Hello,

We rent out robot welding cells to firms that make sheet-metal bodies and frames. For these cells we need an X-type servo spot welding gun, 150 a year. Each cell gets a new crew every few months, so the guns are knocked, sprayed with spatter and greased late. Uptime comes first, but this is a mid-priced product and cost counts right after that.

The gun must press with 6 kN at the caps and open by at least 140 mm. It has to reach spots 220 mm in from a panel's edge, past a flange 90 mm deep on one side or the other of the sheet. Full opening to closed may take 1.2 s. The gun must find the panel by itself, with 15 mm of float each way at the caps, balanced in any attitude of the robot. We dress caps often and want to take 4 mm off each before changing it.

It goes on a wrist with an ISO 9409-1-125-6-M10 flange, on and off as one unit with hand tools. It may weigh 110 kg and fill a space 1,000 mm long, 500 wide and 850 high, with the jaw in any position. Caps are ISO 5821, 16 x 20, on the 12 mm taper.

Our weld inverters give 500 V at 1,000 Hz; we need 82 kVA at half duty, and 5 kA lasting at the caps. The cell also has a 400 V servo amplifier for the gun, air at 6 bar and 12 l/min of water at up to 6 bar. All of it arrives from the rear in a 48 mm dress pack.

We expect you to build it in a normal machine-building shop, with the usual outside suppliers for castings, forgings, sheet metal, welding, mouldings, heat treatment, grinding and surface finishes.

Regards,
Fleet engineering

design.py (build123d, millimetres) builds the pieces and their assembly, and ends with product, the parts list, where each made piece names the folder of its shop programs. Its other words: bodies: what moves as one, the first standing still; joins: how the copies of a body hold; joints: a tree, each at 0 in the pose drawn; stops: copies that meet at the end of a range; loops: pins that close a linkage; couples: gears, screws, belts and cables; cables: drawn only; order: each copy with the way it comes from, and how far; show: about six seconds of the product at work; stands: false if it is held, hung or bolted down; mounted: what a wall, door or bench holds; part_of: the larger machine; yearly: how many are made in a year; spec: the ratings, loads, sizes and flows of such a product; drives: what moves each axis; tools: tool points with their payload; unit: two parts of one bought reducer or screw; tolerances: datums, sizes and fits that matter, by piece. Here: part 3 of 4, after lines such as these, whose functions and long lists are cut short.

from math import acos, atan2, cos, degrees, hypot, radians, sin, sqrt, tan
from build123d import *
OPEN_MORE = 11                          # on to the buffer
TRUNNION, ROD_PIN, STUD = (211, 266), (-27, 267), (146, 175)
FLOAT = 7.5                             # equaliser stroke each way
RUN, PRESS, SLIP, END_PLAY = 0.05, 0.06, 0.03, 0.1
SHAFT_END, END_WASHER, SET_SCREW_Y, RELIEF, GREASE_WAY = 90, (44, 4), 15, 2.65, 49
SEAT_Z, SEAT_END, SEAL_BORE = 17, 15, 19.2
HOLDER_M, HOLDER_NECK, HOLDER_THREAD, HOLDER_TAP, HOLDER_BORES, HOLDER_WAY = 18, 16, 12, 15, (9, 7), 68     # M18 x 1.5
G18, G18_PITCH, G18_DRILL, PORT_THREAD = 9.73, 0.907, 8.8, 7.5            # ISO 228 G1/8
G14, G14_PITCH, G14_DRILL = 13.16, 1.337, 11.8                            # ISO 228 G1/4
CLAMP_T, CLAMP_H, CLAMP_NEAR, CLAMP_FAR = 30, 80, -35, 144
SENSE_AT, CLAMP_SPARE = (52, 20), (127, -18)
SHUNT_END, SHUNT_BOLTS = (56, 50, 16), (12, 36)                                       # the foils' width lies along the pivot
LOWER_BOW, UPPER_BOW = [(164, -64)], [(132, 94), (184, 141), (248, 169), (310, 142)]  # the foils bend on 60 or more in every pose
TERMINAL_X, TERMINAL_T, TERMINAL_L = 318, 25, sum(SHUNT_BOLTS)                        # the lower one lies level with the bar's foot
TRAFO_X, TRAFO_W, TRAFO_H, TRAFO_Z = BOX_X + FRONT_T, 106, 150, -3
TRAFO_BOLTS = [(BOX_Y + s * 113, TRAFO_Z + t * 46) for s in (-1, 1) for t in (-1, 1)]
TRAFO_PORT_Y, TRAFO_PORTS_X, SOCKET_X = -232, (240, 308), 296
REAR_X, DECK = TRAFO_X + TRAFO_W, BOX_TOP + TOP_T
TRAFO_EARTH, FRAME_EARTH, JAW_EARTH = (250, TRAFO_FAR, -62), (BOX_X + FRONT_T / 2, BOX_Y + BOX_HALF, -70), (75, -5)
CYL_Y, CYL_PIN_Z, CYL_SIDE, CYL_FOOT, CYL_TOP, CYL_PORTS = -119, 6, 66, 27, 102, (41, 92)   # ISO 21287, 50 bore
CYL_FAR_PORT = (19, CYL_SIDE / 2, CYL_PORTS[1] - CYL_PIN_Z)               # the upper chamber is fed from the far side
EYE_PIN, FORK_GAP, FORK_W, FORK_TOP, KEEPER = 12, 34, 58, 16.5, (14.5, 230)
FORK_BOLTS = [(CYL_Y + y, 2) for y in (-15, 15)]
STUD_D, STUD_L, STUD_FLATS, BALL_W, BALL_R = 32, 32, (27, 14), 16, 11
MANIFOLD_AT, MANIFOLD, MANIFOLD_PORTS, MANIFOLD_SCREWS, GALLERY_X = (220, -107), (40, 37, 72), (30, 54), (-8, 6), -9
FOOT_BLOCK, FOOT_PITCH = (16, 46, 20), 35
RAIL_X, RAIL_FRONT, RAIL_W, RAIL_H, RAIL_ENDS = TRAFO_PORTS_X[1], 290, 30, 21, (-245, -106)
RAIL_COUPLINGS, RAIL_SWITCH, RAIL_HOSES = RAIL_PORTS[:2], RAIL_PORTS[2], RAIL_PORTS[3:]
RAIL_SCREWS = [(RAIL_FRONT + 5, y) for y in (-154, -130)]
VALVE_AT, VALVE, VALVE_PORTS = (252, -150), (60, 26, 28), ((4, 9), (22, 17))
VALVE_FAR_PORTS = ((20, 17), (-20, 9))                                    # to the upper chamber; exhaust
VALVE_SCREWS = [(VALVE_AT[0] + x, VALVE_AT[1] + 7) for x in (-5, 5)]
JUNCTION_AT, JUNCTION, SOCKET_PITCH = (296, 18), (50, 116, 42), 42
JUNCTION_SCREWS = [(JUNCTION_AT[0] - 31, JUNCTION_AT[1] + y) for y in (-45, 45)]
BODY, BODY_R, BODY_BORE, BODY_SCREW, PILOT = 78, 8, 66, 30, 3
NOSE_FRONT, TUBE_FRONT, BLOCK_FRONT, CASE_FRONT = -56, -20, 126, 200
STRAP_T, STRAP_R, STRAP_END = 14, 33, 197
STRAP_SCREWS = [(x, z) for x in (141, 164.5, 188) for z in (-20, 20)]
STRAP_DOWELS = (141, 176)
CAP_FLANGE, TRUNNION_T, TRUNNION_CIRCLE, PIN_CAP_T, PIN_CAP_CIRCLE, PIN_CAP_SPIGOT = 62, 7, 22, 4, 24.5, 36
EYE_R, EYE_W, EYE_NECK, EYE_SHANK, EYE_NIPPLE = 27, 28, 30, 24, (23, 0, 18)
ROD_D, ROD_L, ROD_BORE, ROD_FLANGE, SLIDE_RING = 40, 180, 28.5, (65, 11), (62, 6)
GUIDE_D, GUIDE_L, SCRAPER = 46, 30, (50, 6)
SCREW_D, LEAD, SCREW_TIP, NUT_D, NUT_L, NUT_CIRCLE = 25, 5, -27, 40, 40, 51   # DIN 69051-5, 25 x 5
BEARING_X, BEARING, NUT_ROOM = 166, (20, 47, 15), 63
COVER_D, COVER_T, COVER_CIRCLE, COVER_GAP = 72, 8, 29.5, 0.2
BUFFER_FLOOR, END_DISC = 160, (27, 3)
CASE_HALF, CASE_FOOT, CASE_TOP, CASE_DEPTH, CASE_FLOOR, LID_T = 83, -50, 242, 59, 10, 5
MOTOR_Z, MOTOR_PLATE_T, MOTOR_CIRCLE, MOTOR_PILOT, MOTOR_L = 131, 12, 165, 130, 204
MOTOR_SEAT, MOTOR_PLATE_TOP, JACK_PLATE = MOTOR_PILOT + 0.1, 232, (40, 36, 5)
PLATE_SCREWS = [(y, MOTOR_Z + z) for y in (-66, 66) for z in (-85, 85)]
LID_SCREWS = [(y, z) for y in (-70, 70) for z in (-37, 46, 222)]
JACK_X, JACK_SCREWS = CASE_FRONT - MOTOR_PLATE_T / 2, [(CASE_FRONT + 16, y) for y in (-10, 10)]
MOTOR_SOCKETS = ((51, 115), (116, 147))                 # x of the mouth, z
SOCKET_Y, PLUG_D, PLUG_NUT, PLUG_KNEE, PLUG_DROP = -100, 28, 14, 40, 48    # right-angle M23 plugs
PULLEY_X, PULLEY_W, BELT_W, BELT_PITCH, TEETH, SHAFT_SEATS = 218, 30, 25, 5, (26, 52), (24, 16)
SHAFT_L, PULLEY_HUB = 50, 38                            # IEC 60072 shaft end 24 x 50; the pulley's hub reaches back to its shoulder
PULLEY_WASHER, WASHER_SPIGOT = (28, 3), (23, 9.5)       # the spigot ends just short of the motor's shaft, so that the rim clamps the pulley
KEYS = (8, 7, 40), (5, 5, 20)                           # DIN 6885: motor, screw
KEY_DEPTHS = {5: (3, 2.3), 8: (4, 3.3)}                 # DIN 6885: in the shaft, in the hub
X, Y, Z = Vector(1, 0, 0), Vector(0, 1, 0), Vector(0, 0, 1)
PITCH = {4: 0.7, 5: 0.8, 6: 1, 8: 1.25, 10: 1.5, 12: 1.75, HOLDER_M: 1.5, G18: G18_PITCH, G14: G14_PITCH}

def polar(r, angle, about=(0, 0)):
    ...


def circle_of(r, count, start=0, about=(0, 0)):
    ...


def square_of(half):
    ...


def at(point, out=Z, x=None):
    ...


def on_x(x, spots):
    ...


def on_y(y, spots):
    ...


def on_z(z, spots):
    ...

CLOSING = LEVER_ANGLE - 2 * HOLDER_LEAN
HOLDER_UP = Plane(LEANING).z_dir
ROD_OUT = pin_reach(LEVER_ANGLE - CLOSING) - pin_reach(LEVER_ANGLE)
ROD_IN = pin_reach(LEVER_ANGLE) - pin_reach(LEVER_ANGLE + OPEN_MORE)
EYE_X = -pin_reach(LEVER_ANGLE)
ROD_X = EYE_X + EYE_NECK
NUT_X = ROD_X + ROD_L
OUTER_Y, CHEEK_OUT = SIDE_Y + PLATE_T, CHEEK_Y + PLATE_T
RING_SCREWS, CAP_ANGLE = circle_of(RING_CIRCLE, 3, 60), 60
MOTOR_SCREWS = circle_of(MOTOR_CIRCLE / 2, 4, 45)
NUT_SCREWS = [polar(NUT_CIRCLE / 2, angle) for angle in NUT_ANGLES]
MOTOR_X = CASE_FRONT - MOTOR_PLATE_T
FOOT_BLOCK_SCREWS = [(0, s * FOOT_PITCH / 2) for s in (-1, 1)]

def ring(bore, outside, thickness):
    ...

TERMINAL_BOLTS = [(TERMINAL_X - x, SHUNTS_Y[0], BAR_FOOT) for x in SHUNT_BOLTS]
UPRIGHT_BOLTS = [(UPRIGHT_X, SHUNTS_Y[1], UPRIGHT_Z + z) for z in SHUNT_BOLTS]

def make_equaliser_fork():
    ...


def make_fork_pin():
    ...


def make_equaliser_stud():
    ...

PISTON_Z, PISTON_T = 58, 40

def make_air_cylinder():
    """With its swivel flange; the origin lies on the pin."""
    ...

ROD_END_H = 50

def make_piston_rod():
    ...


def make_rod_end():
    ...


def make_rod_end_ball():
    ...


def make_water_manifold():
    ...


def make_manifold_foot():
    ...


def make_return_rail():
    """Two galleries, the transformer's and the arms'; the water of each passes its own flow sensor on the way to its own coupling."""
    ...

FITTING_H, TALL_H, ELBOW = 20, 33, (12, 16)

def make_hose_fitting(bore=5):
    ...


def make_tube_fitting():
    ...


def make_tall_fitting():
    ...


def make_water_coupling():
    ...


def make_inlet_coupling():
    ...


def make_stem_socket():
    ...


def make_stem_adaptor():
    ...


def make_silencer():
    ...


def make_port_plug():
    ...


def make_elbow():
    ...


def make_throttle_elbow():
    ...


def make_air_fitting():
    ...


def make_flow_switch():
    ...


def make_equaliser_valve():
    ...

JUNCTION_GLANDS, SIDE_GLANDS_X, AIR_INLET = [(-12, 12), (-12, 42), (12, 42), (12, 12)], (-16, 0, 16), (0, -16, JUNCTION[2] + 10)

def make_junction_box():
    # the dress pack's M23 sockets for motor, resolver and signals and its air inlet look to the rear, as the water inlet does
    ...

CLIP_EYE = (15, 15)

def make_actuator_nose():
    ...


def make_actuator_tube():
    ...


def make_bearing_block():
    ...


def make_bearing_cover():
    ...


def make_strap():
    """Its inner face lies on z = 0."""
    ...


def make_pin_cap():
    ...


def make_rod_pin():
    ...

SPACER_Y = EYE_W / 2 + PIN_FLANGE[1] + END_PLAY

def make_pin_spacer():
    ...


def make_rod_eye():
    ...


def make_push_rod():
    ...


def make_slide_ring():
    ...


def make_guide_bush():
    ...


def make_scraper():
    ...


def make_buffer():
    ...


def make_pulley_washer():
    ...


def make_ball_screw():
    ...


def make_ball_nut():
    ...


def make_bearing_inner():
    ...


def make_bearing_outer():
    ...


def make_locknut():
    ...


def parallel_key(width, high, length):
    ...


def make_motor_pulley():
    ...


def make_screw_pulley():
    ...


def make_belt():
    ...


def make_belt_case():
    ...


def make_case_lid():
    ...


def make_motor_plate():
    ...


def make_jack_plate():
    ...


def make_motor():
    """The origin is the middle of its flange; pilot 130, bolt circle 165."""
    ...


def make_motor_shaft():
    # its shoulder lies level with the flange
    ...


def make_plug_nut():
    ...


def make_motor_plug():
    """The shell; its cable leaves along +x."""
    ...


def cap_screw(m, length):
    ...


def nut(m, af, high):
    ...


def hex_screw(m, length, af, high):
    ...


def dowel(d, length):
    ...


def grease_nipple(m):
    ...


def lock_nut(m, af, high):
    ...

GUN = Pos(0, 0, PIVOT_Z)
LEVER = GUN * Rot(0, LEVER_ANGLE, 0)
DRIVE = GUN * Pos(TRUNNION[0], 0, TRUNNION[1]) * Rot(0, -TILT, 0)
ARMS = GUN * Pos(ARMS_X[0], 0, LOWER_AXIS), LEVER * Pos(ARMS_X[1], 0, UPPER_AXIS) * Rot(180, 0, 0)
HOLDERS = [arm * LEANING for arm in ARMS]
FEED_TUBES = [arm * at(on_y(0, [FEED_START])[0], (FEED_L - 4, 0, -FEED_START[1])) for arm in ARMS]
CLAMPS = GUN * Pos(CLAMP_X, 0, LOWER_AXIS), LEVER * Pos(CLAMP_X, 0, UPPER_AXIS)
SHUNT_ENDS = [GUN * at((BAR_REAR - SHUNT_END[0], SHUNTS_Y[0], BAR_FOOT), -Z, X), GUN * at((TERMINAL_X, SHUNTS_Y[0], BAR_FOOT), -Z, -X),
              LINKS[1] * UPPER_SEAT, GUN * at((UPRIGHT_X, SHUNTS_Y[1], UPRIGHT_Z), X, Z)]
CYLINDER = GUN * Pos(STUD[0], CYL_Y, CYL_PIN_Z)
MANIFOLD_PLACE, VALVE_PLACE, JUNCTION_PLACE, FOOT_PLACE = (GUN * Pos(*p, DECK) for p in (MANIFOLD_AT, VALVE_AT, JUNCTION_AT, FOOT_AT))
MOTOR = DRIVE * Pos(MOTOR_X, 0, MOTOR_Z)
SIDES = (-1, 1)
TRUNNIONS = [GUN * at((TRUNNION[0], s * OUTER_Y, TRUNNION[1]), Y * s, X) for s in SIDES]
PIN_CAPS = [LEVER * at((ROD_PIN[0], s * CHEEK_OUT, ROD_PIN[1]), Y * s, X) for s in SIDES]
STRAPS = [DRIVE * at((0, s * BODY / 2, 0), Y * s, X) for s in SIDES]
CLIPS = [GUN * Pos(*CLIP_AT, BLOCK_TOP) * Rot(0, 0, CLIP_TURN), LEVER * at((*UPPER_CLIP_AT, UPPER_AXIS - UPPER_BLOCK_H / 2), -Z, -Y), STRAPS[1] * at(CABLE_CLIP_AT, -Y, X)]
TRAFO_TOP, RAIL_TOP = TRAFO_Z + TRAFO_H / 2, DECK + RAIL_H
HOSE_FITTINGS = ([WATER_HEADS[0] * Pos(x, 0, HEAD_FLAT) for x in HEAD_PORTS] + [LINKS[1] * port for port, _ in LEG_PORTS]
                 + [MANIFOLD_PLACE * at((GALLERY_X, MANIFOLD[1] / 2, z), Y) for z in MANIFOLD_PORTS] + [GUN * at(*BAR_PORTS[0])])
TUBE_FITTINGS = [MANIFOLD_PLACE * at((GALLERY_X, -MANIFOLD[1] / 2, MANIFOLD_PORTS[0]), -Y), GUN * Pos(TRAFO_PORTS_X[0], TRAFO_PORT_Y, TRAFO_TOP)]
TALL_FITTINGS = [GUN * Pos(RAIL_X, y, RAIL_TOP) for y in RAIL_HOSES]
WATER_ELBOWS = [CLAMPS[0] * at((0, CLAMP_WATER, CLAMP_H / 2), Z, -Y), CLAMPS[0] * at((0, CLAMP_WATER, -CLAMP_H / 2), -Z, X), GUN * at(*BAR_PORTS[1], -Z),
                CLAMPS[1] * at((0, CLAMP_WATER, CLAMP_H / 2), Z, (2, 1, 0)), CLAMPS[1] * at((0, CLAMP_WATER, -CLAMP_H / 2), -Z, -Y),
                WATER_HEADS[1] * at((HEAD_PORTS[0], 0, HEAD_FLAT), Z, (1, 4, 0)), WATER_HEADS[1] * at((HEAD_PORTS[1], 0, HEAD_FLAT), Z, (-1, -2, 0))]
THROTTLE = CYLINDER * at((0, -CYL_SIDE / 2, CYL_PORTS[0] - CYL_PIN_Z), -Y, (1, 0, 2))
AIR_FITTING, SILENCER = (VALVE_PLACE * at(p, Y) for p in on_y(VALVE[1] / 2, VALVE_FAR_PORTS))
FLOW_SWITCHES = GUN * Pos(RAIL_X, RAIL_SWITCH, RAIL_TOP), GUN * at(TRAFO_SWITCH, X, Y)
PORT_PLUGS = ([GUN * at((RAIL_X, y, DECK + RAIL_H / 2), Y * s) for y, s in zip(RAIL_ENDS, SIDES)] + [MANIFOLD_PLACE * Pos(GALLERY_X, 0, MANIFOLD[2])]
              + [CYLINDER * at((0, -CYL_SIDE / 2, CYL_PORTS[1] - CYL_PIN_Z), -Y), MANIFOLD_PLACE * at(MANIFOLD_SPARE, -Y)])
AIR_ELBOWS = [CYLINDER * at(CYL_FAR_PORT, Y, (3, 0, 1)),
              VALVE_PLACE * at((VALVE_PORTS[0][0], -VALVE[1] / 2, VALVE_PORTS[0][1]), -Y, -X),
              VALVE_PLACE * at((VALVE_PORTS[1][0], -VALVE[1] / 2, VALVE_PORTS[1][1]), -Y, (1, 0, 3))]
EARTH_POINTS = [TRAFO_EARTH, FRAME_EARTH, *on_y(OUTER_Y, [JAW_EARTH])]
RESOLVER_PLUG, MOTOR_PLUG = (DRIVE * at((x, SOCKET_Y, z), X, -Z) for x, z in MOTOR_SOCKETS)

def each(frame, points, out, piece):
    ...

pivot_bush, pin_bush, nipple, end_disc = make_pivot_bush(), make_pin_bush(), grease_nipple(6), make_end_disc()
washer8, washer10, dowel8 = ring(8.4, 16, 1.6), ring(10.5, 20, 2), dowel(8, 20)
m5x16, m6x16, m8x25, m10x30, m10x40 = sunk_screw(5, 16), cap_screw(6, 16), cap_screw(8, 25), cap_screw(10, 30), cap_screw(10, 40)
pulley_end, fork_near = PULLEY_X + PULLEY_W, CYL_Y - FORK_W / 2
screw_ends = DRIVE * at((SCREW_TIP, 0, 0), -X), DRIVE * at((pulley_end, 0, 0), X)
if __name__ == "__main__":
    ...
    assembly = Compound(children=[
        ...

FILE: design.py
        *[place * Pos(0, 0, TRUNNION_T) * nipple for place in TRUNNIONS],  # Trunnion nipple
        PIN_CAPS[1] * make_pin_cap(),  # Pin cap-1
        *[screw for place in PIN_CAPS for screw in each(place, on_z(PIN_CAP_T, circle_of(PIN_CAP_CIRCLE, 3, CAP_ANGLE)), Z, m5x16)],  # Pin cap screw
        PIN_CAPS[0] * make_rod_pin(),  # Rod pin-1
        PIN_CAPS[0] * Pos(0, 0, PIN_CAP_T) * grease_nipple(8),  # Rod pin nipple-1
        *[LEVER * at((ROD_PIN[0], s * SPACER_Y, ROD_PIN[1]), Y * s) * make_pin_spacer() for s in SIDES],  # Pin spacer
        DRIVE * make_bearing_block(),  # Bearing block-1
        DRIVE * make_actuator_tube(),  # Actuator tube-1
        DRIVE * make_actuator_nose(),  # Actuator nose-1
        *each(DRIVE, on_x(NOSE_FRONT + 6, square_of(BODY_SCREW)), -X, cap_screw(6, 45)),  # Nose screw
        DRIVE * at((TUBE_FRONT + PILOT - GUIDE_L, 0, 0), X) * make_guide_bush(),  # Guide bush-1
        DRIVE * at((NOSE_FRONT + SCRAPER[1], 0, 0), -X) * make_scraper(),  # Scraper-1
        DRIVE * at((BUFFER_FLOOR, 0, 0), -X) * make_buffer(),  # Buffer-1
        DRIVE * Pos(EYE_X, 0, 0) * Pos(*EYE_NIPPLE) * nipple,  # Actuator nipple-1
        *[place * make_strap() for place in STRAPS],  # Strap
        *[pin for place in STRAPS for pin in each(place, [(x, 0, -8) for x in STRAP_DOWELS], Z, dowel(6, 16))],  # Strap dowel
        *[screw for place in STRAPS for screw in each(place, on_z(STRAP_T - 8, STRAP_SCREWS), Z, cap_screw(8, 20))],  # Strap screw
        *[place * pin_bush for place in [strap * Pos(0, 0, STRAP_T) for strap in STRAPS] + [DRIVE * at((EYE_X, s * EYE_W / 2, 0), Y * s) for s in SIDES]],  # Pin bush
        DRIVE * Pos(EYE_X, 0, 0) * make_rod_eye(),  # Rod eye-1
        DRIVE * Pos(ROD_X, 0, 0) * make_push_rod(),  # Push rod-1
        DRIVE * at((NUT_X - (ROD_FLANGE[1] + SLIDE_RING[1]) / 2 + 0.1, 0, 0), X, Y) * make_slide_ring(),  # Slide ring-1
        DRIVE * Pos(NUT_X, 0, 0) * make_ball_nut(),  # Ball nut-1
        *each(DRIVE, on_x(NUT_X + 10, NUT_SCREWS), X, cap_screw(6, 20)),  # Nut screw
        DRIVE * make_ball_screw(),  # Ball screw-1
        *each(DRIVE, [(BEARING_X + k * BEARING[2], 0, 0) for k in (0, 1)], X, make_bearing_inner()),  # Bearing inner ring
        *each(DRIVE, [(BEARING_X + k * BEARING[2], 0, 0) for k in (0, 1)], X, make_bearing_outer()),  # Bearing outer ring
        DRIVE * at((BEARING_X + 2 * BEARING[2], 0, 0), X) * make_locknut(),  # Locknut-1
        DRIVE * at((CASE_FRONT, 0, 0), X, Y) * make_bearing_cover(),  # Bearing cover-1
        *each(DRIVE, on_x(CASE_FRONT + COVER_T, circle_of(COVER_CIRCLE, 4)), X, cap_screw(6, 20)),  # Cover screw
        DRIVE * make_belt_case(),  # Belt case-1
        *each(DRIVE, on_x(CASE_FRONT + CASE_FLOOR, square_of(BODY_SCREW)), X, cap_screw(6, 100)),  # Case screw
        DRIVE * make_case_lid(),  # Case lid-1
        *each(DRIVE, on_x(CASE_FRONT + CASE_DEPTH + LID_T, LID_SCREWS), X, m5x16),  # Lid screw
        DRIVE * make_motor_plate(),  # Motor plate-1
        *each(DRIVE, on_x(MOTOR_X, PLATE_SCREWS), -X, washer8),  # Plate washer
        *each(DRIVE, on_x(MOTOR_X - 1.6, PLATE_SCREWS), -X, cap_screw(8, 30)),  # Plate screw
        DRIVE * make_jack_plate(),  # Jack plate-1
        *each(DRIVE, on_z(CASE_TOP + JACK_PLATE[2], JACK_SCREWS), Z, m5x16),  # Jack plate screw
        DRIVE * Pos(JACK_X, 0, CASE_TOP + JACK_PLATE[2]) * cap_screw(6, 30),  # Jack screw-1
        MOTOR * make_motor(),  # Servo motor-1
        MOTOR * make_motor_shaft(),  # Motor shaft-1
        *each(MOTOR, on_x(-12, MOTOR_SCREWS), -X, washer10),  # Motor washer
        *each(MOTOR, on_x(-14, MOTOR_SCREWS), -X, cap_screw(10, 25)),  # Motor screw
        MOTOR_PLUG * make_motor_plug(),  # Motor plug-1
        MOTOR_PLUG * make_plug_nut(),  # Plug nut-1
        RESOLVER_PLUG * make_motor_plug(),  # Resolver plug-1
        RESOLVER_PLUG * make_plug_nut(),  # Resolver plug nut-1
        MOTOR * Pos(SHAFT_L / 2, 0, SHAFT_SEATS[0] / 2 - KEY_DEPTHS[8][0]) * parallel_key(*KEYS[0]),  # Motor key-1
        DRIVE * Pos(PULLEY_X + PULLEY_W / 2, 0, SHAFT_SEATS[1] / 2 - KEY_DEPTHS[5][0]) * parallel_key(*KEYS[1]),  # Screw key-1
        DRIVE * Pos(PULLEY_X, 0, MOTOR_Z) * make_motor_pulley(),  # Motor pulley-1
        DRIVE * Pos(PULLEY_X, 0, 0) * make_screw_pulley(),  # Screw pulley-1
        DRIVE * Pos(PULLEY_X + (PULLEY_W - BELT_W) / 2, 0, 0) * make_belt(),  # Belt-1
        *[place * end_disc for place in screw_ends],  # End disc
        *[place * Pos(0, 0, END_DISC[1]) * m6x16 for place in screw_ends],  # End screw
        DRIVE * at((pulley_end, 0, MOTOR_Z), X) * make_pulley_washer(),  # Pulley washer-1
        DRIVE * at((pulley_end + PULLEY_WASHER[1], 0, MOTOR_Z), X) * hex_screw(8, 30, 13, 5.3),  # Pulley screw-1
        GUN * make_equaliser_fork(),  # Equaliser fork-1
        *each(GUN, on_x(TRAFO_X - 11, FORK_BOLTS), X, cap_screw(8, 30)),  # Fork screw
        GUN * at((STUD[0], fork_near, CYL_PIN_Z), -Y, X) * Rot(0, 0, KEEPER[1]) * make_fork_pin(),  # Fork pin-1
        *each(GUN, on_y(fork_near, [polar(*KEEPER, (STUD[0], CYL_PIN_Z))]), -Y, cap_screw(6, 10)),  # Keeper screw
        GUN * at((STUD[0], -OUTER_Y, STUD[1]), -Y, (-1, 0, 2)) * make_equaliser_stud(),  # Equaliser stud-1
        GUN * Pos(STUD[0], CYL_Y, STUD[1]) * make_rod_end_ball(),  # Rod end ball-1
        GUN * at((STUD[0], CYL_Y - BALL_W / 2, STUD[1]), -Y) * cap_screw(12, 70),  # Stud screw-1
        GUN * at((STUD[0], fork_near + FORK_W + END_PLAY, CYL_PIN_Z), Y) * washer10,  # Fork washer-1
        GUN * at((STUD[0], fork_near + FORK_W + END_PLAY + 2, CYL_PIN_Z), Y) * lock_nut(10, 16, 8.4),  # Fork nut-1
        CYLINDER * make_air_cylinder(),  # Air cylinder-1
        CYLINDER * make_piston_rod(),  # Piston rod-1
        CYLINDER * Pos(0, 0, STUD[1] - CYL_PIN_Z - ROD_END_H - 6) * nut(12, 18, 6),  # Rod end nut-1
        CYLINDER * Pos(0, 0, STUD[1] - CYL_PIN_Z) * make_rod_end(),  # Rod end-1
        THROTTLE * make_throttle_elbow(),  # Throttle elbow-1
        SILENCER * make_silencer(),  # Silencer-1
        AIR_FITTING * make_air_fitting(),  # Air fitting-1
        VALVE_PLACE * make_equaliser_valve(),  # Equaliser valve-1
        *each(GUN, on_z(DECK + VALVE[2], VALVE_SCREWS), Z, cap_screw(5, 35)),  # Valve screw
        *[place * make_elbow() for place in AIR_ELBOWS],  # Air elbow
        MANIFOLD_PLACE * make_water_manifold(),  # Water manifold-1
        FOOT_PLACE * make_manifold_foot(),  # Manifold foot-1
        *each(FOOT_PLACE, on_z(FOOT_BLOCK[2], FOOT_BLOCK_SCREWS), Z, cap_screw(5, 30)),  # Manifold foot screw
        *each(MANIFOLD_PLACE, [(6 - MANIFOLD[0] / 2, y, FOOT_BLOCK[2] / 2) for y in MANIFOLD_SCREWS], -X, cap_screw(5, 50)),  # Manifold screw
        GUN * make_return_rail(),  # Return rail-1
        *each(GUN, on_z(RAIL_TOP, RAIL_SCREWS), Z, cap_screw(5, 30)),  # Rail screw
        *[place * make_hose_fitting() for place in HOSE_FITTINGS],  # Hose fitting
        *[place * make_tube_fitting() for place in TUBE_FITTINGS],  # Tube fitting
        *[place * make_tall_fitting() for place in TALL_FITTINGS],  # Tall fitting
        *[place * make_elbow() for place in WATER_ELBOWS],  # Water elbow
        *[GUN * Pos(RAIL_X, y, RAIL_TOP) * make_water_coupling() for y in RAIL_COUPLINGS],  # Water coupling
        MANIFOLD_PLACE * at((MANIFOLD[0] / 2, 0, MANIFOLD_PORTS[1]), X) * make_inlet_coupling(),  # Inlet coupling-1
        *[place * make_port_plug() for place in PORT_PLUGS],  # Port plug
        GUN * Pos(RAIL_X, TRAFO_PORT_Y, TRAFO_TOP) * make_stem_socket(),  # Stem socket-1
        GUN * at((RAIL_X, TRAFO_PORT_Y, DECK), -Z) * make_stem_adaptor(),  # Stem adaptor-1
        *[place * make_flow_switch() for place in FLOW_SWITCHES],  # Flow switch
        JUNCTION_PLACE * make_junction_box(),  # Junction box-1
        *each(GUN, on_z(DECK + 4, JUNCTION_SCREWS), Z, cap_screw(5, 16)),  # Junction box screw
        *each(GUN, EARTH_POINTS, Y, ring(6.4, 11, 0.7)),  # Toothed washer
        *each(GUN * Pos(0, 0.7, 0), EARTH_POINTS, Y, cap_screw(6, 10)),  # Earth screw
    ])


# ================================================================ product
def copies(name, *numbers):
    """Copies 1 to n of a piece, or those of the numbers given."""
    return [f"{name}-{k}" for k in (range(1, numbers[0] + 1) if len(numbers) == 1 else numbers)]


def one(*names):
    return [name if name[-1].isdigit() else f"{name}-1" for name in names]


def spot(frame, *point):
    return [round(v, 3) for v in (frame * Pos(*point)).position]


def way(frame, *direction):
    return [round(v, 6) for v in (frame * Pos(*direction)).position - frame.position]


def put(names, source=None, travel=40, **more):
    return {"put": one(names) if isinstance(names, str) else names, **({"from": list(source), "travel": travel} if source is not None else {}), **more}


def group(name, *steps):
    return {"group": name, "steps": list(steps)}


def fit(name, source=None, travel=40):
    return put([f"@{name}"], source, travel)


def thread(male, d, start, out, length, pitch=None):
    return {"male": male, "d": d, "pitch": pitch or PITCH[d], "from": list(start), "to": list(Vector(start) - out * length)}


def taps(points, out, d, length, pitch=None):
    return [thread(False, d, p, out, length, pitch) for p in points]


def made(name, material, finish, threads=()):
    return {name: {"folder": name.lower().replace(" ", "_"), "material": material, "finish": finish, **({"threads": list(threads)} if threads else {})}}


def bought(name, what, material=None, finish=None, grams=None, threads=(), **more):
    given = {"material": material, "finish": finish, "grams": grams, "threads": list(threads), **more}
    return {name: {"bought": what, **{key: value for key, value in given.items() if value}}}

def standard(what, *names):
    return {name: {"bought": what, "finish": "zinc steel"} for name in names}


HARD_ALU, ALU, STEEL, LAMINATE, BRONZE, BRASS = "aluminium 7075-T6", "aluminium 6061-T6", "alloy steel 42CrMo4", "phenolic laminate", "phosphor bronze", "brass C360"
CUCRZR = "copper"                       # arms and holders are CuCrZr
BRIGHT, BLACK, COPPER, BROWN = "aluminium", "black anodised", "copper", "#8c2e12 plastic"
O = (0, 0, 0)
HOLDER_THREADS = [thread(True, HOLDER_M, (0, 0, -RELIEF), Z, HOLDER_THREAD - RELIEF)]
G_MALE = [thread(True, G18, O, Z, 6)]
PLUG_THREAD = taps([O], -Z, 23, 8, 1)
MOTOR_NAME = "AC servo motor 6 Nm 3000 rpm 1.9 kW 400 V with resolver and 24 V holding brake 8 Nm, flange 165 / 130, keyed shaft end 24 x 50"
TRAFO_NAME = "MFDC welding transformer with rectifier 82 kVA, 500 V 1000 Hz to 9.1 V, water cooled, with thermal switches and current coil"
SCREW_NAME = "ball screw 25 x 5 with flanged nut DIN 69051-5, wiper at its rear only, ends machined"
CYL_NAME = "double-acting compact air cylinder ISO 21287, bore 50, stroke 30 cut to 15 by stop collars, with second upper port, long rod and swivel flange"
PLUG_NAME = "keyed right-angle power plug M23, 6-pole, 630 V 20 A"
RESOLVER_PLUG_NAME = "keyed right-angle signal plug M23, 12-pole, shielded, 160 V 7 A"
BEARING_NAME, SHUNT_NAME = "angular contact bearing 20TAC47, 20 x 47 x 15", "pair of flexible laminated copper shunts 50 x 16, 0.1 mm foils, one straight and 315 long, one J-shaped and 465 long, with press-welded ends"
ROD_END_NAME = "spherical rod end ISO 8139, M12 x 1.25, bore 12"

pieces = {
    **made("Mounting plate", "structural steel S355", "blackened steel"), **made("Centring ring", "steel C45", "blackened steel"), **made("Mount rib", ALU, BRIGHT),
    **made("Front plate", ALU, BRIGHT), **made("Rear plate", ALU, BRIGHT), **made("Top plate", ALU, BRIGHT), **made("Bracket", HARD_ALU, BRIGHT),
    **made("Near side plate", HARD_ALU, BRIGHT),
    **made("Far side plate", HARD_ALU, BRIGHT), **made("Near cheek", HARD_ALU, BRIGHT), **made("Far cheek", HARD_ALU, BRIGHT),
    **made("Lower block", HARD_ALU, BRIGHT), **made("Upper block", HARD_ALU, BRIGHT), **made("Rating plate", "aluminium 5052-H32", BRIGHT),
    **made("Pivot shaft", STEEL, "steel"), **made("Pivot bush", BRONZE, "bronze"), **made("Thrust washer", "PTFE", "grey plastic"),
    **made("End washer", "stainless steel 303", "stainless steel"), **made("Pivot ring", LAMINATE, BROWN), **made("Arm sleeve", LAMINATE, BROWN),
    **made("Arm", CUCRZR, COPPER, taps([HOLDER_UP * SEAT_Z], HOLDER_UP, HOLDER_M, HOLDER_TAP)), **made("Arm key", LAMINATE, BROWN), **made("Slit shim", ALU, BRIGHT),
    **made("Nose plug", "copper", COPPER), **made("Feed tube", "copper", COPPER), **made("Lower water tube", "copper", COPPER), **made("Upper water tube", "copper", COPPER),
    **made("Lower holder", CUCRZR, COPPER, HOLDER_THREADS), **made("Upper holder", CUCRZR, COPPER, HOLDER_THREADS),
    **made("Water head", BRASS, "brass"), **made("Conductor clamp", "copper", COPPER), **made("Lower bar", "copper", COPPER),
    **made("Lower conductor", "copper", COPPER), **made("Upper conductor", "copper", COPPER),
    **made("Trunnion pin", STEEL, "blackened steel"), **made("Pin cap", "steel C45", "blackened steel"), **made("Rod pin", STEEL, "blackened steel"),
    **made("Pin spacer", "acetal (POM)", "dark grey plastic"), **made("Pin bush", BRONZE, "bronze"), **made("Strap", HARD_ALU, BRIGHT),
    **made("Bearing block", ALU, BLACK), **made("Actuator tube", ALU, BLACK), **made("Actuator nose", ALU, BLACK), **made("Guide bush", BRONZE, "bronze"),
    **made("Buffer", "rubber NBR", "black rubber"), **made("Bearing cover", "steel C45", "blackened steel"), **made("End disc", "steel C45", "blackened steel"),
    **made("Rod eye", STEEL, "blackened steel", [thread(True, 30, (EYE_NECK + RELIEF, 0, 0), -X, EYE_SHANK - RELIEF, 1.5)]),
    **made("Push rod", STEEL, "blackened steel", taps([O], -X, 30, EYE_SHANK + 3, 1.5)),
    **made("Belt case", ALU, BLACK), **made("Case lid", ALU, BLACK), **made("Motor plate", ALU, BLACK), **made("Jack plate", ALU, BLACK),
    **made("Equaliser fork", ALU, BRIGHT), **made("Fork pin", "stainless steel 303", "stainless steel"),
    **made("Equaliser stud", "steel C45", "blackened steel"),
    **made("Water manifold", BRASS, "nickel"), **made("Manifold foot", ALU, BRIGHT), **made("Return rail", BRASS, "nickel"),
    **made("Pulley washer", "steel C45", "blackened steel"),

    **bought("Transformer", TRAFO_NAME, "aluminium", "#cfc8bd paint", 15755, taps(on_x(TRAFO_X, TRAFO_BOLTS), -X, 10, 18) + taps(on_x(REAR_X, TRAFO_BOLTS), X, 10, 18)
             + taps([(x, TRAFO_PORT_Y, TRAFO_TOP) for x in TRAFO_PORTS_X], Z, G18, 9) + taps([TRAFO_EARTH], Y, 6, 12)),
    **bought("Transformer terminal", TRAFO_NAME, "copper", COPPER, 640, taps(TERMINAL_BOLTS, -Z, 10, TERMINAL_T)),
    **bought("Upright terminal", TRAFO_NAME, "copper", COPPER, 530, taps(UPRIGHT_BOLTS, X, 10, TERMINAL_T)),
    **bought("Primary socket", TRAFO_NAME, "PA6", "dark grey plastic", 25),
    **bought("Shunt end", SHUNT_NAME, "copper", COPPER, 370),
    **bought("Electrode cap", "electrode cap ISO 5821 F16 x 20, CuCrZr", "copper", COPPER, 25),
    **bought("Holder O-ring", "ORING 16x2", "rubber EPDM"), **bought("Water head O-ring", "ORING 20x2", "rubber EPDM"),
    **bought("Servo motor", MOTOR_NAME, "aluminium", "black paint", 10300, [thread(True, 23, (x - MOTOR_X + 8, SOCKET_Y, z - MOTOR_Z), X, 8, 1) for x, z in MOTOR_SOCKETS]),
    **bought("Motor shaft", MOTOR_NAME, "steel", "steel", 730, taps([(SHAFT_L, 0, 0)], X, 8, 21)),
    **bought("Motor plug", PLUG_NAME, "zinc", "black paint", 110), **bought("Plug nut", PLUG_NAME, "brass", "nickel", 25, PLUG_THREAD),
    **bought("Resolver plug", RESOLVER_PLUG_NAME, "zinc", "black paint", 110), **bought("Resolver plug nut", RESOLVER_PLUG_NAME, "brass", "nickel", 25, PLUG_THREAD),
    **bought("Ball screw", SCREW_NAME, "steel", "steel", 900, taps([(SCREW_TIP, 0, 0)], -X, 6, 16) + taps([(PULLEY_X + PULLEY_W - 0.5, 0, 0)], X, 6, 16)
             + [thread(True, 20, (CASE_FRONT + 8, 0, 0), X, 13, 1)]),
    **bought("Ball nut", SCREW_NAME, "steel", "steel", 380),
    **bought("Bearing inner ring", BEARING_NAME, "steel", "steel", 55), **bought("Bearing outer ring", BEARING_NAME, "steel", "steel", 80),
    **bought("Locknut", "self-locking shaft locknut M20 x 1", "steel", "blackened steel", 25, taps([O], -Z, 20, 8, 1)),
    **bought("Slide ring", "PTFE-bronze guide ring 66 x 62 x 6, split", "PTFE", "brown plastic", 7, flexible=True),
    **bought("Scraper", "metal-cased rod scraper seal 40 x 50 x 6, NBR", "rubber NBR", "black rubber", 12),
    **bought("Motor pulley", "toothed pulley HTD 5M, 26 teeth, flanged, with hub 38 x 30, bore 24 with keyway", "steel", "steel", 320),
    **bought("Screw pulley", "toothed pulley HTD 5M, 52 teeth, bore 16 with keyway", "aluminium", BRIGHT, 390),
    **bought("Belt", "toothed belt HTD 460-5M, 25 wide", "rubber CR", "black rubber", 45),
    **bought("Motor key", "parallel key DIN 6885 A 8 x 7 x 40", "steel", "steel", 17), **bought("Screw key", "parallel key DIN 6885 A 5 x 5 x 20", "steel", "steel", 4),
    **bought("Air cylinder", CYL_NAME, "aluminium", BRIGHT, 620, taps([(0, -CYL_SIDE / 2, z - CYL_PIN_Z) for z in CYL_PORTS], -Y, G18, PORT_THREAD) + taps([CYL_FAR_PORT], Y, G18, PORT_THREAD)),
    **bought("Piston rod", CYL_NAME, "stainless steel", "stainless steel", 190, [thread(True, 12, (0, 0, STUD[1] - CYL_PIN_Z - ROD_END_H + 16), Z, 24, 1.25)]),
    **bought("Rod end", ROD_END_NAME, "steel", "zinc steel", 90, taps([(0, 0, -ROD_END_H)], -Z, 12, 22, 1.25)),
    **bought("Rod end ball", ROD_END_NAME, "steel", "steel", 25),
    **bought("Equaliser valve", "5/3 proportional valve with differential pressure regulator G1/8, set point 0 to 10 V, 24 V 4 W", "aluminium", "black paint", 190,
             taps(on_y(-VALVE[1] / 2, VALVE_PORTS), -Y, G18, 8) + taps(on_y(VALVE[1] / 2, VALVE_FAR_PORTS), Y, G18, 8)),
    **bought("Silencer", "sintered silencer G1/8", "brass", "brass", 8, G_MALE),
    **bought("Air elbow", "swivel push-in elbow G1/8 for 8 mm air tube", "PA6", "black plastic", 12, G_MALE),
    **bought("Throttle elbow", "swivel push-in elbow G1/8 with throttle, for 8 mm air tube", "PA6", "black plastic", 18, G_MALE),
    **bought("Air fitting", "push-in fitting G1/8 for 8 mm air tube", "brass", "nickel", 12, G_MALE),
    **bought("Water elbow", "swivel elbow G1/8 for 10 mm hose", "brass", "brass", 22, G_MALE),
    **bought("Hose fitting", "hose fitting G1/8 with ferrule", "brass", "brass", 18, G_MALE),
    **bought("Tube fitting", "push-in fitting G1/8 for 6 x 4 water tube", "brass", "brass", 18, G_MALE),
    **bought("Tall fitting", "long hose fitting G1/8 with ferrule", "brass", "brass", 26, G_MALE),
    **bought("Water coupling", "self-closing quick coupling G1/8", "brass", "nickel", 24, G_MALE),
    **bought("Inlet coupling", "self-closing quick coupling G1/4", "brass", "nickel", 42, [thread(True, G14, O, Z, 9)]),
    **bought("Port plug", "screw plug DIN 908 G1/8 with seal", "brass", "brass", 6, G_MALE),
    **bought("Stem socket", "push-in fitting G1/8 for 8 mm stem", "brass", "brass", 14, G_MALE),
    **bought("Stem adaptor", "stem adaptor G1/8, 8 mm", "brass", "brass", 10, G_MALE),
    **bought("Flow switch", "water flow and temperature sensor G1/8, 24 V", "PA6", "black plastic", 30, G_MALE),
    **bought("Junction box", "junction box with M23 sockets for motor, resolver and signals and an air bulkhead", "aluminium", "black paint", 450),
    **bought("Dress pack clamp", "hinged conduit clamp for a 48 mm dress pack, with steel sleeves in its foot", "PA6", "black plastic", 110),
    **bought("Toothed washer", "toothed lock washer DIN 6798 A 6.4", "steel", "zinc steel", 0.4),
    **bought("Spring washer", "conical spring washer DIN 6796 10", "steel", "zinc steel", 6),
    **bought("Hose clip", "screw-down cable tie mount with tie", "PA6", "white plastic", 2),
    **{name: {"bought": f"grease nipple DIN 71412 {form} M{m}", "material": "steel", "finish": "zinc steel", "grams": grams, "threads": [thread(True, m, O, Z, 5)]} for name, form, m, grams in
       (("Pivot nipple", "A", 6, 3), ("Trunnion nipple", "A", 6, 3), ("Actuator nipple", "A", 6, 3), ("Rod pin nipple", "A", 8, 4), ("Angled nipple", "C", 6, 9))},
    **standard("ISO4762 M10x25", "Motor screw"), **standard("ISO4762 M10x30", "Bracket screw", "Foot screw", "Rear plate screw", "Block screw", "Rib screw"),
    **standard("ISO4762 M10x40", "Transformer screw", "Bar screw"), **standard("ISO4762 M10x35", "Shunt screw"), **standard("ISO4762 M8x70", "Clamp screw"), **standard("ISO4762 M10x90", "Lever screw"),
    **standard("ISO4762 M8x20", "Strap screw"), **standard("ISO4762 M8x25", "Top screw", "Dress clamp screw"), **standard("ISO10642 M8x25", "Rear foot screw"),
    **standard("ISO4762 M8x30", "Pinch screw", "Plate screw", "Fork screw"), **standard("ISO4017 M8x30", "Pulley screw"), **standard("ISO4762 M8x90", "Conductor screw"),
    **standard("ISO4762 M6x10", "Keeper screw", "Earth screw"), **standard("ISO4762 M6x16", "Trunnion screw", "End screw"), **standard("ISO4762 M6x20", "Nut screw", "Cover screw"),
    **standard("ISO4762 M6x30", "Jack screw"), **standard("ISO4762 M6x45", "Nose screw"), **standard("ISO4762 M6x100", "Case screw"),
    **standard("ISO4762 M5x10", "Clip screw"), **standard("ISO4762 M5x16", "Junction box screw"), **standard("ISO4762 M5x30", "Manifold foot screw", "Rail screw"),
    **standard("ISO4762 M5x35", "Valve screw"), **standard("ISO4762 M5x50", "Water head screw", "Manifold screw"), **standard("ISO4762 M4x6", "Sense screw"),
    **standard("ISO10642 M5x16", "Ring screw", "Pin cap screw", "Lid screw", "Jack plate screw", "Arm key screw"), **standard("ISO4026 M6x10", "Shaft set screw"),
    **standard("ISO4035 M20x1.5", "Pivot nut"), **standard("ISO4035 M12x1.25", "Rod end nut"), **standard("ISO7040 M10", "Fork nut"), **standard("ISO4762 M12x70", "Stud screw"),
    **standard("ISO7089 M8", "Plate washer"), **standard("ISO7089 M10", "Motor washer", "Fork washer"),
    **standard("ISO2338 8x20", "Bracket dowel", "Block dowel", "Cheek dowel", "Foot dowel"), **standard("ISO2338 6x16", "Strap dowel"), **standard("ISO2338 10x20", "Flange dowel"),
}

JAWS = ("Lower", "Upper")


def arm_copies(k):
    return (one(*[f"{name}-{k}" for name in ("Arm", "Arm key", "Nose plug", "Feed tube", "Arm sleeve", "Holder O-ring", "Electrode cap", "Water head", "Water head O-ring",
                                             "Conductor clamp", "Clamp screw", "Sense screw", "Hose clip", "Clip screw")],
                *[f"{JAWS[k - 1]} {name}" for name in ("holder", "water tube", "block", "conductor")])
            + copies("Water head screw", *range(4 * k - 3, 4 * k + 1)) + copies("Hose fitting", 2 * k - 1, 2 * k) + copies("Conductor screw", 2 * k - 1, 2 * k)
            + copies("Arm key screw", 2 * k - 1, 2 * k) + [f"Shunt end-{2 * k - 1}"] + copies("Shunt screw", 4 * k - 3, 4 * k - 2) + copies("Spring washer", 4 * k - 3, 4 * k - 2))


bodies = {
    "bracket": one("Mounting plate"),
    "fixed jaw": arm_copies(1) + one("Near side plate", "Far side plate", "Rating plate", "Hose fitting-7", "Equaliser stud", "Stud screw", "Rod end ball", "Lower bar", "Toothed washer-3", "Earth screw-3")
    + copies("Pivot ring", 2) + copies("Ring screw", 6) + copies("Pivot bush", 2) + copies("Block dowel", 4) + copies("Block screw", 12) + copies("Pinch screw", 3)
    + copies("Bar screw", 2) + copies("Spring washer", 9, 10) + copies("Water elbow", 3) + copies("Trunnion pin", 2) + copies("Trunnion screw", 6) + copies("Trunnion nipple", 2),
    "moving jaw": arm_copies(2) + one("Near cheek", "Far cheek", "Rod pin", "Rod pin nipple", "Pin cap", "Slit shim") + copies("Pivot bush", 3, 4) + copies("Cheek dowel", 4) + copies("Lever screw", 6)
    + copies("Pin cap screw", 6) + copies("Pin spacer", 2) + copies("Water elbow", 4, 5, 6, 7),
    "actuator": one("Bearing block", "Actuator tube", "Actuator nose", "Guide bush", "Scraper", "Buffer", "Hose clip-3", "Clip screw-3", "Bearing cover", "Belt case", "Case lid", "Motor plate",
                    "Jack plate", "Jack screw", "Servo motor", "Belt") + copies("Nose screw", 4) + copies("Strap", 2) + copies("Strap dowel", 4) + copies("Strap screw", 12)
    + copies("Pin bush", 2) + copies("Bearing outer ring", 2) + copies("Cover screw", 4) + copies("Case screw", 4) + copies("Lid screw", 6) + copies("Plate washer", 4)
    + copies("Plate screw", 4) + copies("Jack plate screw", 2) + copies("Motor washer", 4) + copies("Motor screw", 4) + one("Motor plug", "Plug nut", "Resolver plug", "Resolver plug nut"),
    "push rod": one("Push rod", "Rod eye", "Slide ring", "Ball nut", "Actuator nipple") + copies("Pin bush", 3, 4) + copies("Nut screw", 6),
    "screw": one("Ball screw", "Locknut", "Screw key", "Screw pulley") + copies("Bearing inner ring", 2) + copies("End disc", 2) + copies("End screw", 2),
    "rotor": one("Motor shaft", "Motor key", "Motor pulley", "Pulley washer", "Pulley screw"),
    "cylinder": one("Air cylinder", "Port plug-4", "Throttle elbow", "Air elbow"),
    "piston": one("Piston rod", "Rod end nut", "Rod end"),
}

joins = [[a, b, "press"] for a, b in (
    *zip(copies("Pivot bush", 4), copies("Pivot ring", 2) + one("Near cheek", "Far cheek")), *zip(copies("Pin bush", 4), copies("Strap", 2) + ["Rod eye-1"] * 2),
    *zip(copies("Electrode cap", 2), one("Lower holder", "Upper holder")),       # the tip force seats them on their tapers
    *[(pin, "Mounting plate-1") for pin in copies("Foot dowel", 2)], *[(pin, "Bracket-1") for pin in copies("Bracket dowel", 2)], *[(pin, "Lower block-1") for pin in copies("Block dowel", 4)],
    *[(pin, "Upper block-1") for pin in copies("Cheek dowel", 4)], *[(pin, "Bearing block-1") for pin in copies("Strap dowel", 4)],
    *[(race, "Ball screw-1") for race in copies("Bearing inner ring", 2)], ("Guide bush-1", "Actuator nose-1"), ("Scraper-1", "Actuator nose-1"),
    ("Centring ring-1", "Mounting plate-1"), ("Flange dowel-1", "Mounting plate-1"))]
# Soft solder, at 230 C far under what softens CuCrZr; it only seals, and carries neither force nor current
joins += [[f"Nose plug-{k}", copy, "solder"] for k in (1, 2) for copy in (f"Arm-{k}", f"Feed tube-{k}", f"{JAWS[k - 1]} water tube-1")]
joins += [[a, b, "clamp"] for k in (1, 2) for a, b in ((f"Conductor clamp-{k}", f"Arm-{k}"), (f"{JAWS[k - 1]} block-1", f"Arm sleeve-{k}"), (f"Arm sleeve-{k}", f"Arm-{k}"))]
# Cap screws are 12.9. M10 through the side plates and cheeks take 80 Nm, M8 pinch screws 30, screws in copper 35 (M10) and 18 (M8), the holders 45.
joins += [["Rating plate-1", "Near side plate-1", "glue"], ["Buffer-1", "Bearing block-1", "glue"]]


def locked(name, count, *into):
    """Copies of a threaded piece, shared evenly among those they screw into."""
    return [[copy, one(into[k * len(into) // count])[0], "glue"] for k, copy in enumerate(copies(name, count))]


joins += (locked("End screw", 2, "Ball screw") + locked("Rod eye", 1, "Push rod") + locked("Nut screw", 6, "Push rod") + locked("Cover screw", 4, "Bearing block")
          + locked("Strap screw", 12, "Bearing block") + locked("Trunnion screw", 6, "Near side plate", "Far side plate") + locked("Ring screw", 6, "Near side plate", "Far side plate")
          + locked("Pin cap screw", 6, "Near cheek", "Far cheek") + locked("Pivot nut", 2, "Pivot shaft") + locked("Shaft set screw", 2, "Bracket")
          + locked("Stud screw", 1, "Near side plate") + locked("Keeper screw", 1, "Equaliser fork") + locked("Pulley screw", 1, "Motor shaft")
          + locked("Bracket screw", 4, "Bracket") + locked("Fork screw", 2, "Equaliser fork") + locked("Foot screw", 4, "Front plate") + locked("Rib screw", 4, "Rear plate")
          + locked("Rear foot screw", 8, *["Rear plate"] * 2, *["Mount rib-1"] * 3, *["Mount rib-2"] * 3) + locked("Arm key screw", 4, "Lower block", "Upper block"))

PIVOT, ALONG, ABOVE = spot(GUN, *O), Vector(way(DRIVE, *X)), Vector(way(DRIVE, *Z))
LEVER_Z = Vector(way(LEVER, *Z))
joints = [
    {"name": "equaliser", "type": "hinge", "on": "bracket", "moves": "fixed jaw", "at": PIVOT, "axis": list(Y), "range": [-2.8, 2.8]},
    # jaw and rod end where new caps meet; dressed caps let the jaw go 2.3 degrees further
    {"name": "jaw", "type": "hinge", "on": "fixed jaw", "moves": "moving jaw", "at": PIVOT, "axis": list(Y), "range": [-round(CLOSING, 2), OPEN_MORE]},
    {"name": "trunnion", "type": "hinge", "on": "fixed jaw", "moves": "actuator", "at": spot(DRIVE, *O), "axis": list(Y)},
    {"name": "rod", "type": "slide", "on": "actuator", "moves": "push rod", "at": spot(DRIVE, NOSE_FRONT, 0, 0), "axis": list(-ALONG), "range": [-round(ROD_IN + 0.02, 2), round(ROD_OUT + 0.02, 2)]},
    {"name": "screw", "type": "hinge", "on": "actuator", "moves": "screw", "at": spot(DRIVE, BEARING_X + BEARING[2], 0, 0), "axis": list(ALONG)},
    {"name": "motor", "type": "hinge", "on": "actuator", "moves": "rotor", "at": spot(MOTOR, *O), "axis": list(ALONG)},
    {"name": "swivel", "type": "hinge", "on": "bracket", "moves": "cylinder", "at": spot(CYLINDER, *O), "axis": list(Y)},
    {"name": "piston", "type": "slide", "on": "cylinder", "moves": "piston", "at": spot(CYLINDER, 0, 0, PISTON_Z), "axis": list(Z), "range": [-FLOAT, FLOAT]},
]


def arm_steps(k):
    """An arm with its tubes, electrode, clamp, sleeve and block."""
    rear, up = Vector(way(ARMS[k - 1], *X)), Vector(way(HOLDERS[k - 1], *Z))
    jaw, top, clip = JAWS[k - 1], way(CLAMPS[k - 1], *Z), way(CLIPS[k - 1], *Z)
    return [put(f"Arm-{k}"), fit(f"feed {k}", -rear, 470), put(f"{jaw} water tube", up, 30), fit(f"holder {k}", up, 170),
            put(f"Electrode cap-{k}", up, 20), put(f"Conductor clamp-{k}", rear, 220), put(f"Arm sleeve-{k}", rear, 190), fit(f"block {k}", rear, 190),
            put(f"Clamp screw-{k}", top, 80), put(f"Sense screw-{k}", -rear, 10), fit(f"head {k}", rear, 50),
            put(copies("Water head screw", *range(4 * k - 3, 4 * k + 1)), rear, 60), put(f"Hose clip-{k}", clip, 10), put(f"Clip screw-{k}", clip, 15)]


def arm_groups(k):
    rear, jaw = Vector(way(ARMS[k - 1], *X)), JAWS[k - 1]
    return [group(f"feed {k}", put(f"Nose plug-{k}"), put(f"Feed tube-{k}", way(FEED_TUBES[k - 1], *Z), 20)),
            group(f"holder {k}", put(f"{jaw} holder"), put(f"Holder O-ring-{k}", way(HOLDERS[k - 1], *-Z), 20)),
            group(f"head {k}", put(f"Water head-{k}"), put(f"Water head O-ring-{k}", -rear, 10)),
            group(f"block {k}", put(f"{jaw} block"), put(f"Arm key-{k}", rear, 10), put(copies("Arm key screw", 2 * k - 1, 2 * k), rear, 20))]


def screwed_in(name, places, first=1):
    return [put(f"{name}-{first + k}", way(place, *Z), 10) for k, place in enumerate(places)]


def side_steps(k, plate):
    out = Y * SIDES[k - 1]
    return [put(plate), put(f"Pivot ring-{k}", out, 20), put(copies("Ring screw", *range(3 * k - 2, 3 * k + 1)), out, 20), put(f"Pivot bush-{k}", -out, 20)]


order = [
    *arm_groups(1), *arm_groups(2),
    group("lower arm", *arm_steps(1), put(copies("Pinch screw", 3), -Y), *screwed_in("Water elbow", WATER_ELBOWS[:2]), put(copies("Hose fitting", 2), Y, 10),
          put(copies("Block dowel", 2), -Y, 20), put(copies("Block dowel", 3, 4), Y, 20)),
    group("near cheek", put("Near cheek"), put("Pivot bush-3", Y, 20)),
    group("far cheek", put("Far cheek"), put("Pivot bush-4", -Y, 20)),
    group("lever", *arm_steps(2), put("Slit shim", LEVER_Z, 25), *screwed_in("Water elbow", WATER_ELBOWS[3:], 4), put(copies("Cheek dowel", 2), -Y, 20), put(copies("Cheek dowel", 3, 4), Y, 20),
          fit("near cheek", -Y, 20), fit("far cheek", Y, 20), put(copies("Lever screw", 3), -Y, 100), put(copies("Lever screw", 4, 5, 6), Y, 100)),
    group("near side", *side_steps(1, "Near side plate"), put("Rating plate", -Y, 10)),
    group("far side", *side_steps(2, "Far side plate")),
    group("rod", put("Push rod"), put("Slide ring", in_place="opened")),
    group("spindle", put(one("Ball screw", "Ball nut")), put("End disc", -ALONG, 10), put("End screw", -ALONG, 20), fit("rod", -ALONG, 160), put(copies("Nut screw", 6), ALONG, 30)),
    group("nose", put("Actuator nose"), put("Guide bush", ALONG, 40), put("Scraper", -ALONG, 10)),
    group("eye", put("Rod eye"), put("Pin bush-3", -Y, 20), put("Pin bush-4", Y, 20), put("Actuator nipple", ABOVE, 15)),
    group("near strap", put("Strap-1"), put("Pin bush-1", -Y, 20)),
    group("far strap", put("Strap-2"), put("Pin bush-2", Y, 20)),
    group("motor", put(one("Servo motor", "Motor shaft")), put("Motor plate", ALONG, 70), put(copies("Motor washer", 4), -ALONG, 10), put(copies("Motor screw", 4), -ALONG, 30),
          put("Motor key", ABOVE, 10)),
    group("actuator", put("Bearing block"), put("Buffer", -ALONG, 45), fit("spindle", -ALONG, 130),
          put(one("Bearing inner ring-1", "Bearing outer ring-1"), ALONG, 90), put(one("Bearing inner ring-2", "Bearing outer ring-2"), ALONG, 75), put("Locknut", ALONG, 60),
          put("Bearing cover", ALONG, 60), put(copies("Cover screw", 4), ALONG, 30), put("Actuator tube", -ALONG, 245), fit("nose", -ALONG, 110),
          put(copies("Nose screw", 4), -ALONG, 60), fit("eye", -ALONG, 30), put(copies("Strap dowel", 2), -Y, 20), put(copies("Strap dowel", 3, 4), Y, 20),
          fit("near strap", -Y, 20), fit("far strap", Y, 20), put(copies("Strap screw", 6), -Y, 30), put(copies("Strap screw", *range(7, 13)), Y, 30),
          put("Hose clip-3", ABOVE, 10), put("Clip screw-3", ABOVE, 15),
          put("Belt case", ALONG, 60), put(copies("Case screw", 4), ALONG, 150), put(["@motor"], path=[list(ALONG * -40), list(ABOVE * 140)]), put(copies("Plate washer", 4), -ALONG, 10), put(copies("Plate screw", 4), -ALONG, 35),
          put("Screw key", ABOVE, 10), put(one("Screw pulley", "Motor pulley"), ALONG, 80), put("Belt", in_place="wound"),
          put(one("End disc-2", "Pulley washer"), ALONG, 20), put(one("End screw-2", "Pulley screw"), ALONG, 45),
          put("Jack plate", ABOVE, 10), put(copies("Jack plate screw", 2), ABOVE, 20), put("Jack screw", ABOVE, 35), put("Case lid", ALONG, 10), put(copies("Lid screw", 6), ALONG, 20)),
    group("cylinder", put(one("Air cylinder", "Piston rod")), put("Rod end nut", Z, 30), put(one("Rod end", "Rod end ball"), Z, 25), put("Port plug-4", -Y, 10), put("Throttle elbow", -Y, 10)),
    group("manifold", put("Water manifold"), put("Tube fitting-1", -Y, 10), *screwed_in("Hose fitting", HOSE_FITTINGS[4:6], 5), put("Inlet coupling", X, 15), put("Port plug-3", Z, 10), put("Port plug-5", -Y, 10)),
    group("rail", put("Return rail"), put("Port plug-1", -Y, 10), put("Port plug-2", Y, 10), put("Stem adaptor", -Z, 10), put(copies("Water coupling", 2), Z, 10), put("Flow switch", Z, 15),
          put("Flow switch-2", X, 15), put(copies("Tall fitting", 2), Z, 10)),
    group("valve", put("Equaliser valve"), put("Air elbow-2", -Y, 10), put("Air elbow-3", -Y, 10), put("Air fitting", Y, 10), put("Silencer", Y, 10)),
    group("upper conductor", put("Upper conductor"), *screwed_in("Hose fitting", HOSE_FITTINGS[2:4], 3)),
    group("lower bar", put("Lower bar"), put("Hose fitting-7", X, 10), put("Water elbow-3", Y, 10)),
    group("bracket", put("Bracket"), put(copies("Bracket dowel", 2), X, 20)),
    put("Mounting plate"), put("Centring ring", -Z, 20), put("Flange dowel", -Z, 20),
    put(copies("Foot dowel", 2), Z, 20), put("Front plate", Z, 20), put(copies("Foot screw", 4), -Z, 35), fit("bracket", -X, 20), put(copies("Bracket screw", 4), X, 45),
    put("Equaliser fork", -X, 10), put(copies("Fork screw", 2), X, 45),
    put(one("Transformer", "Primary socket", "Transformer terminal", "Upright terminal"), X, 170), put(copies("Transformer screw", 4), -X, 45),
    put("Rear plate", X, 50), put(copies("Rear plate screw", 4), X, 35), put(copies("Mount rib", 2), X, 20), put(copies("Rear foot screw", 8), -Z, 30), put(copies("Rib screw", 4), X, 35),
    put("Dress pack clamp", Y, 10), put(copies("Dress clamp screw", 2), Y, 30), put("Tube fitting-2", Z, 10), put("Stem socket", Z, 10),
    put("Top plate", Z, 20), put(copies("Top screw", 4), Z, 30), put("Manifold foot", Z, 10), put(copies("Manifold foot screw", 2), Z, 35), fit("manifold", Z, 30),
    put(copies("Manifold screw", 2), -X, 60), fit("rail", Z, 30), put(copies("Rail screw", 2), Z, 35), fit("valve", Z, 20), put(copies("Valve screw", 2), Z, 40),
    put("Junction box", Z, 20), put(copies("Junction box screw", 2), Z, 20),
    fit("lever", -X, 160), put("Pivot shaft", -Y, 150), put(copies("Shaft set screw", 2), Z, 15), put("Thrust washer-1", -Y, 50), put("Thrust washer-2", Y, 50),
    fit("far side", Y, 50), fit("lower arm", -Y, 15), put(copies("Block screw", *range(7, 13)), Y, 35), fit("near side", -Y, 50), put(copies("Block screw", 6), -Y, 35),
    *[put(f"{name}-{k}", Y * SIDES[k - 1], 25) for name in ("End washer", "Pivot nut") for k in (1, 2)], put("Pivot nipple", -Y, 10), put("Angled nipple", Y, 10),
    fit("cylinder", -X, 50), put("Fork pin", -Y, 80), put("Air elbow", Y, 10), put("Keeper screw", -Y, 15), put("Fork washer", Y, 20), put("Fork nut", Y, 20), put("Equaliser stud", -X, 40), put("Stud screw", -Y, 75),
    fit("actuator", ABOVE, 90), put(copies("Pin spacer", 2), Z, 60), put("Pin cap", Y, 20), put(copies("Pin cap screw", 4, 5, 6), Y, 20), put("Rod pin", -Y, 100),
    put(copies("Pin cap screw", 3), -Y, 20), put("Rod pin nipple", -Y, 10),
    *[step for k in (1, 2) for step in (put(f"Trunnion pin-{k}", Y * SIDES[k - 1], 35), put(copies("Trunnion screw", *range(3 * k - 2, 3 * k + 1)), Y * SIDES[k - 1], 25), put(f"Trunnion nipple-{k}", Y * SIDES[k - 1], 10))],
    put("Lower conductor", Y, 50), put(copies("Conductor screw", 2), -Z, 95), fit("upper conductor", Y, 50), put(copies("Conductor screw", 3, 4), LEVER_Z, 95),
    put(copies("Toothed washer", 3), Y, 10), put(copies("Earth screw", 3), Y, 15),
    fit("lower bar", Y, 20), put(copies("Spring washer", 9, 10), Y, 10), put(copies("Bar screw", 2), Y, 45), put(copies("Shunt end", 4), Y, 60),
    *[put(copies(name, *numbers), out, 50) for numbers, out in (((1, 2, 3, 4), -Z), ((5, 6), Z), ((7, 8), X)) for name in ("Spring washer", "Shunt screw")],
    put(one("Resolver plug", "Resolver plug nut"), ALONG, 20), put(one("Motor plug", "Plug nut"), ALONG, 20),
]


def end(body, place, reach, out=Z, arrives=False):
    """Where a hose or cable leaves a fitting, or arrives at it."""
    return [body, spot(place, *(out * reach)), way(place, *(out * (-1 if arrives else 1)))]


def elbow_end(body, place, arrives=False):
    return end(body, place * Pos(0, 0, ELBOW[0]), ELBOW[1], X, arrives)


def via(body, *points, frame=GUN):
    return [[body, spot(frame, *p)] for p in points]


def line(name, d, finish, *through):
    return {"name": name, "d": d, "finish": finish, "through": list(through)}


def foils(name, body, start, finish, bow):
    """The free length of a shunt, as three strands side by side; it arches through the points of bow, square to the pivot."""
    length, wide, thick = SHUNT_END
    mouths = [(start * Pos(length, v, thick / 2), finish * Pos(length, -v, thick / 2)) for v in ((thick - wide) / 2, 0, (wide - thick) / 2)]
    return [line(f"{name} {k + 1}", thick, COPPER, end(body, a, 0, X), *via("bracket", *on_y(a.position.Y, bow)), end("bracket", b, 0, X, True))
            for k, (a, b) in enumerate(mouths)]


TOP_GLANDS = [JUNCTION_PLACE * Pos(*p, JUNCTION[2]) for p in JUNCTION_GLANDS]
SIDE_GLANDS = [JUNCTION_PLACE * at((x, -JUNCTION[1] / 2, 26), -Y, X) for x in SIDE_GLANDS_X]
CLIP_EYES = [place * Pos(CLIP_EYE[0], 0, CLIP_EYE[1]) for place in CLIPS]
SENSE_SCREWS = [place * at((-CLAMP_T / 2 - 2, SENSE_AT[0], SENSE_AT[1] + 3.5)) for place in CLAMPS]
EARTH_LUGS = [GUN * Pos(*p) * Pos(-5, 3.5, 0) for p in EARTH_POINTS]
HOSE, SHEATH, BLUE, EARTH = "black rubber", "black plastic", "#2a8fd8 plastic", "#9bc020 plastic"

# Supplies, all through the robot's dress pack from cabinets of their own, which hold the fuses and the earth-fault breaker:
#   weld inverter, 500 V 1000 Hz, 165 A, with earth: primary socket -> transformer -> 9.1 V DC, 6 kA lasting, 25 kA short circuit:
#       upper terminal, shunt, conductor, clamp, arm, holder, cap, the work, and back by the lower ones and the bar to the lower terminal
#   earth: primary socket -> transformer's case and, by its own link, the lower terminal; case -> front plate -> far side plate; the motor by its cable
#   servo amplifier, 400 V, 4.4 A (13 A peak), and its 24 V 0.9 A brake output: junction box -> motor cable 4 x 1.5 + 2 x 1 -> power plug
#   resolver and motor thermistor, 7 V, amplifier's feedback input: junction box -> resolver cable -> resolver plug
#   robot I/O, 24 V 1 A: junction box -> equaliser valve (supply and analogue set point); both flow sensors and the transformer's thermal switches (inputs)
#   weld control: junction box -> current coil and the two red wires that sense the voltage at the clamps
#       full pressure holds the gun on a stop for robot moves; for each weld the robot sets the pressure difference that balances it in that attitude
#   water, 12 l/min at 2.5 bar between inlet and return, in three branches from the manifold to the return rail: the transformer;
#       upper conductor, clamp and cap; lower bar, cap and clamp. Each shunt is cooled at both ends; the longer stays under 95 C at 6 kA;
# The cell's two-channel stop takes away servo torque and weld enable; the brake then holds the jaw.
# Hoses and wires end on their fittings and screws; ferrules and ring lugs aren't drawn
cables = [
    *foils("lower shunt foils", "fixed jaw", *SHUNT_ENDS[:2], LOWER_BOW), *foils("upper shunt foils", "moving jaw", *SHUNT_ENDS[2:], UPPER_BOW),
    line("lower arm feed hose", 10, HOSE, end("bracket", HOSE_FITTINGS[4], FITTING_H), *via("bracket", (206, -30, 120), (186, 20, 102), (176, 66, 50), (152, 108, 12)),
         end("fixed jaw", HOSE_FITTINGS[6], FITTING_H, arrives=True)),
    line("lower bar hose", 10, HOSE, elbow_end("fixed jaw", WATER_ELBOWS[2]), *via("fixed jaw", (-1, 144, -54), (30, 134, -88), (70, 100, -95)), end("fixed jaw", HOSE_FITTINGS[1], FITTING_H, arrives=True)),
    line("lower clamp hose", 10, HOSE, end("fixed jaw", HOSE_FITTINGS[0], FITTING_H), *via("fixed jaw", (42, 80, -108), (0, 82, -135)), elbow_end("fixed jaw", WATER_ELBOWS[1], True)),
    line("lower arm return hose", 10, HOSE, elbow_end("fixed jaw", WATER_ELBOWS[0]), *via("fixed jaw", (-73, 32, -31)), end("fixed jaw", CLIP_EYES[0], 0, -Y),
         *via("fixed jaw", (-27, -11, -24), (11, -23, -34), (65, -34, -38)), *via("bracket", (123, -45, -30), (154, -45, 32), (178, -40, 90), (231, -52, 111), (253, -71, 153), (286, -100, 173)),
         end("bracket", TALL_FITTINGS[1], TALL_H, arrives=True)),
    line("upper arm feed hose", 10, HOSE, end("bracket", HOSE_FITTINGS[5], FITTING_H), *via("bracket", (209, -20, 145), (192, 36, 130), (161, 76, 80)),
         end("moving jaw", HOSE_FITTINGS[2], FITTING_H, arrives=True)),
    line("upper conductor hose", 10, HOSE, end("moving jaw", HOSE_FITTINGS[3], FITTING_H), *via("moving jaw", (8, 90, 120), (55, 90, 160), (56, 88, 204)), elbow_end("moving jaw", WATER_ELBOWS[3], True)),
    line("upper clamp hose", 10, HOSE, elbow_end("moving jaw", WATER_ELBOWS[4]), *via("moving jaw", (-74, 11, 104), frame=LEVER), end("moving jaw", CLIP_EYES[1] * Pos(0, 0, -3), 0, -Y),
         *via("moving jaw", (8, -17, 96), (54, -30, 117), frame=LEVER), elbow_end("moving jaw", WATER_ELBOWS[6], True)),
    line("upper arm return hose", 10, HOSE, elbow_end("moving jaw", WATER_ELBOWS[5]), *via("moving jaw", (79, -14, 206), frame=LEVER),
         *via("bracket", (217, 18, 179), (276, 2, 165), (288, -46, 154), (295, -85, 183), (303, -121, 183)), end("bracket", TALL_FITTINGS[0], TALL_H, arrives=True)),
    line("transformer feed tube", 6, "light grey plastic", end("bracket", TUBE_FITTINGS[0], FITTING_H), *via("bracket", (222, -198, 124)), end("bracket", TUBE_FITTINGS[1], FITTING_H, arrives=True)),
    line("cylinder air tube", 8, BLUE, elbow_end("bracket", AIR_ELBOWS[1]), *via("bracket", (190, -175, 92)), elbow_end("cylinder", THROTTLE, True)),
    line("upper chamber air tube", 8, BLUE, end("bracket", AIR_FITTING, 12), *via("bracket", (269, -90, 104), (238, -70, 101)), elbow_end("cylinder", AIR_ELBOWS[0], True)),
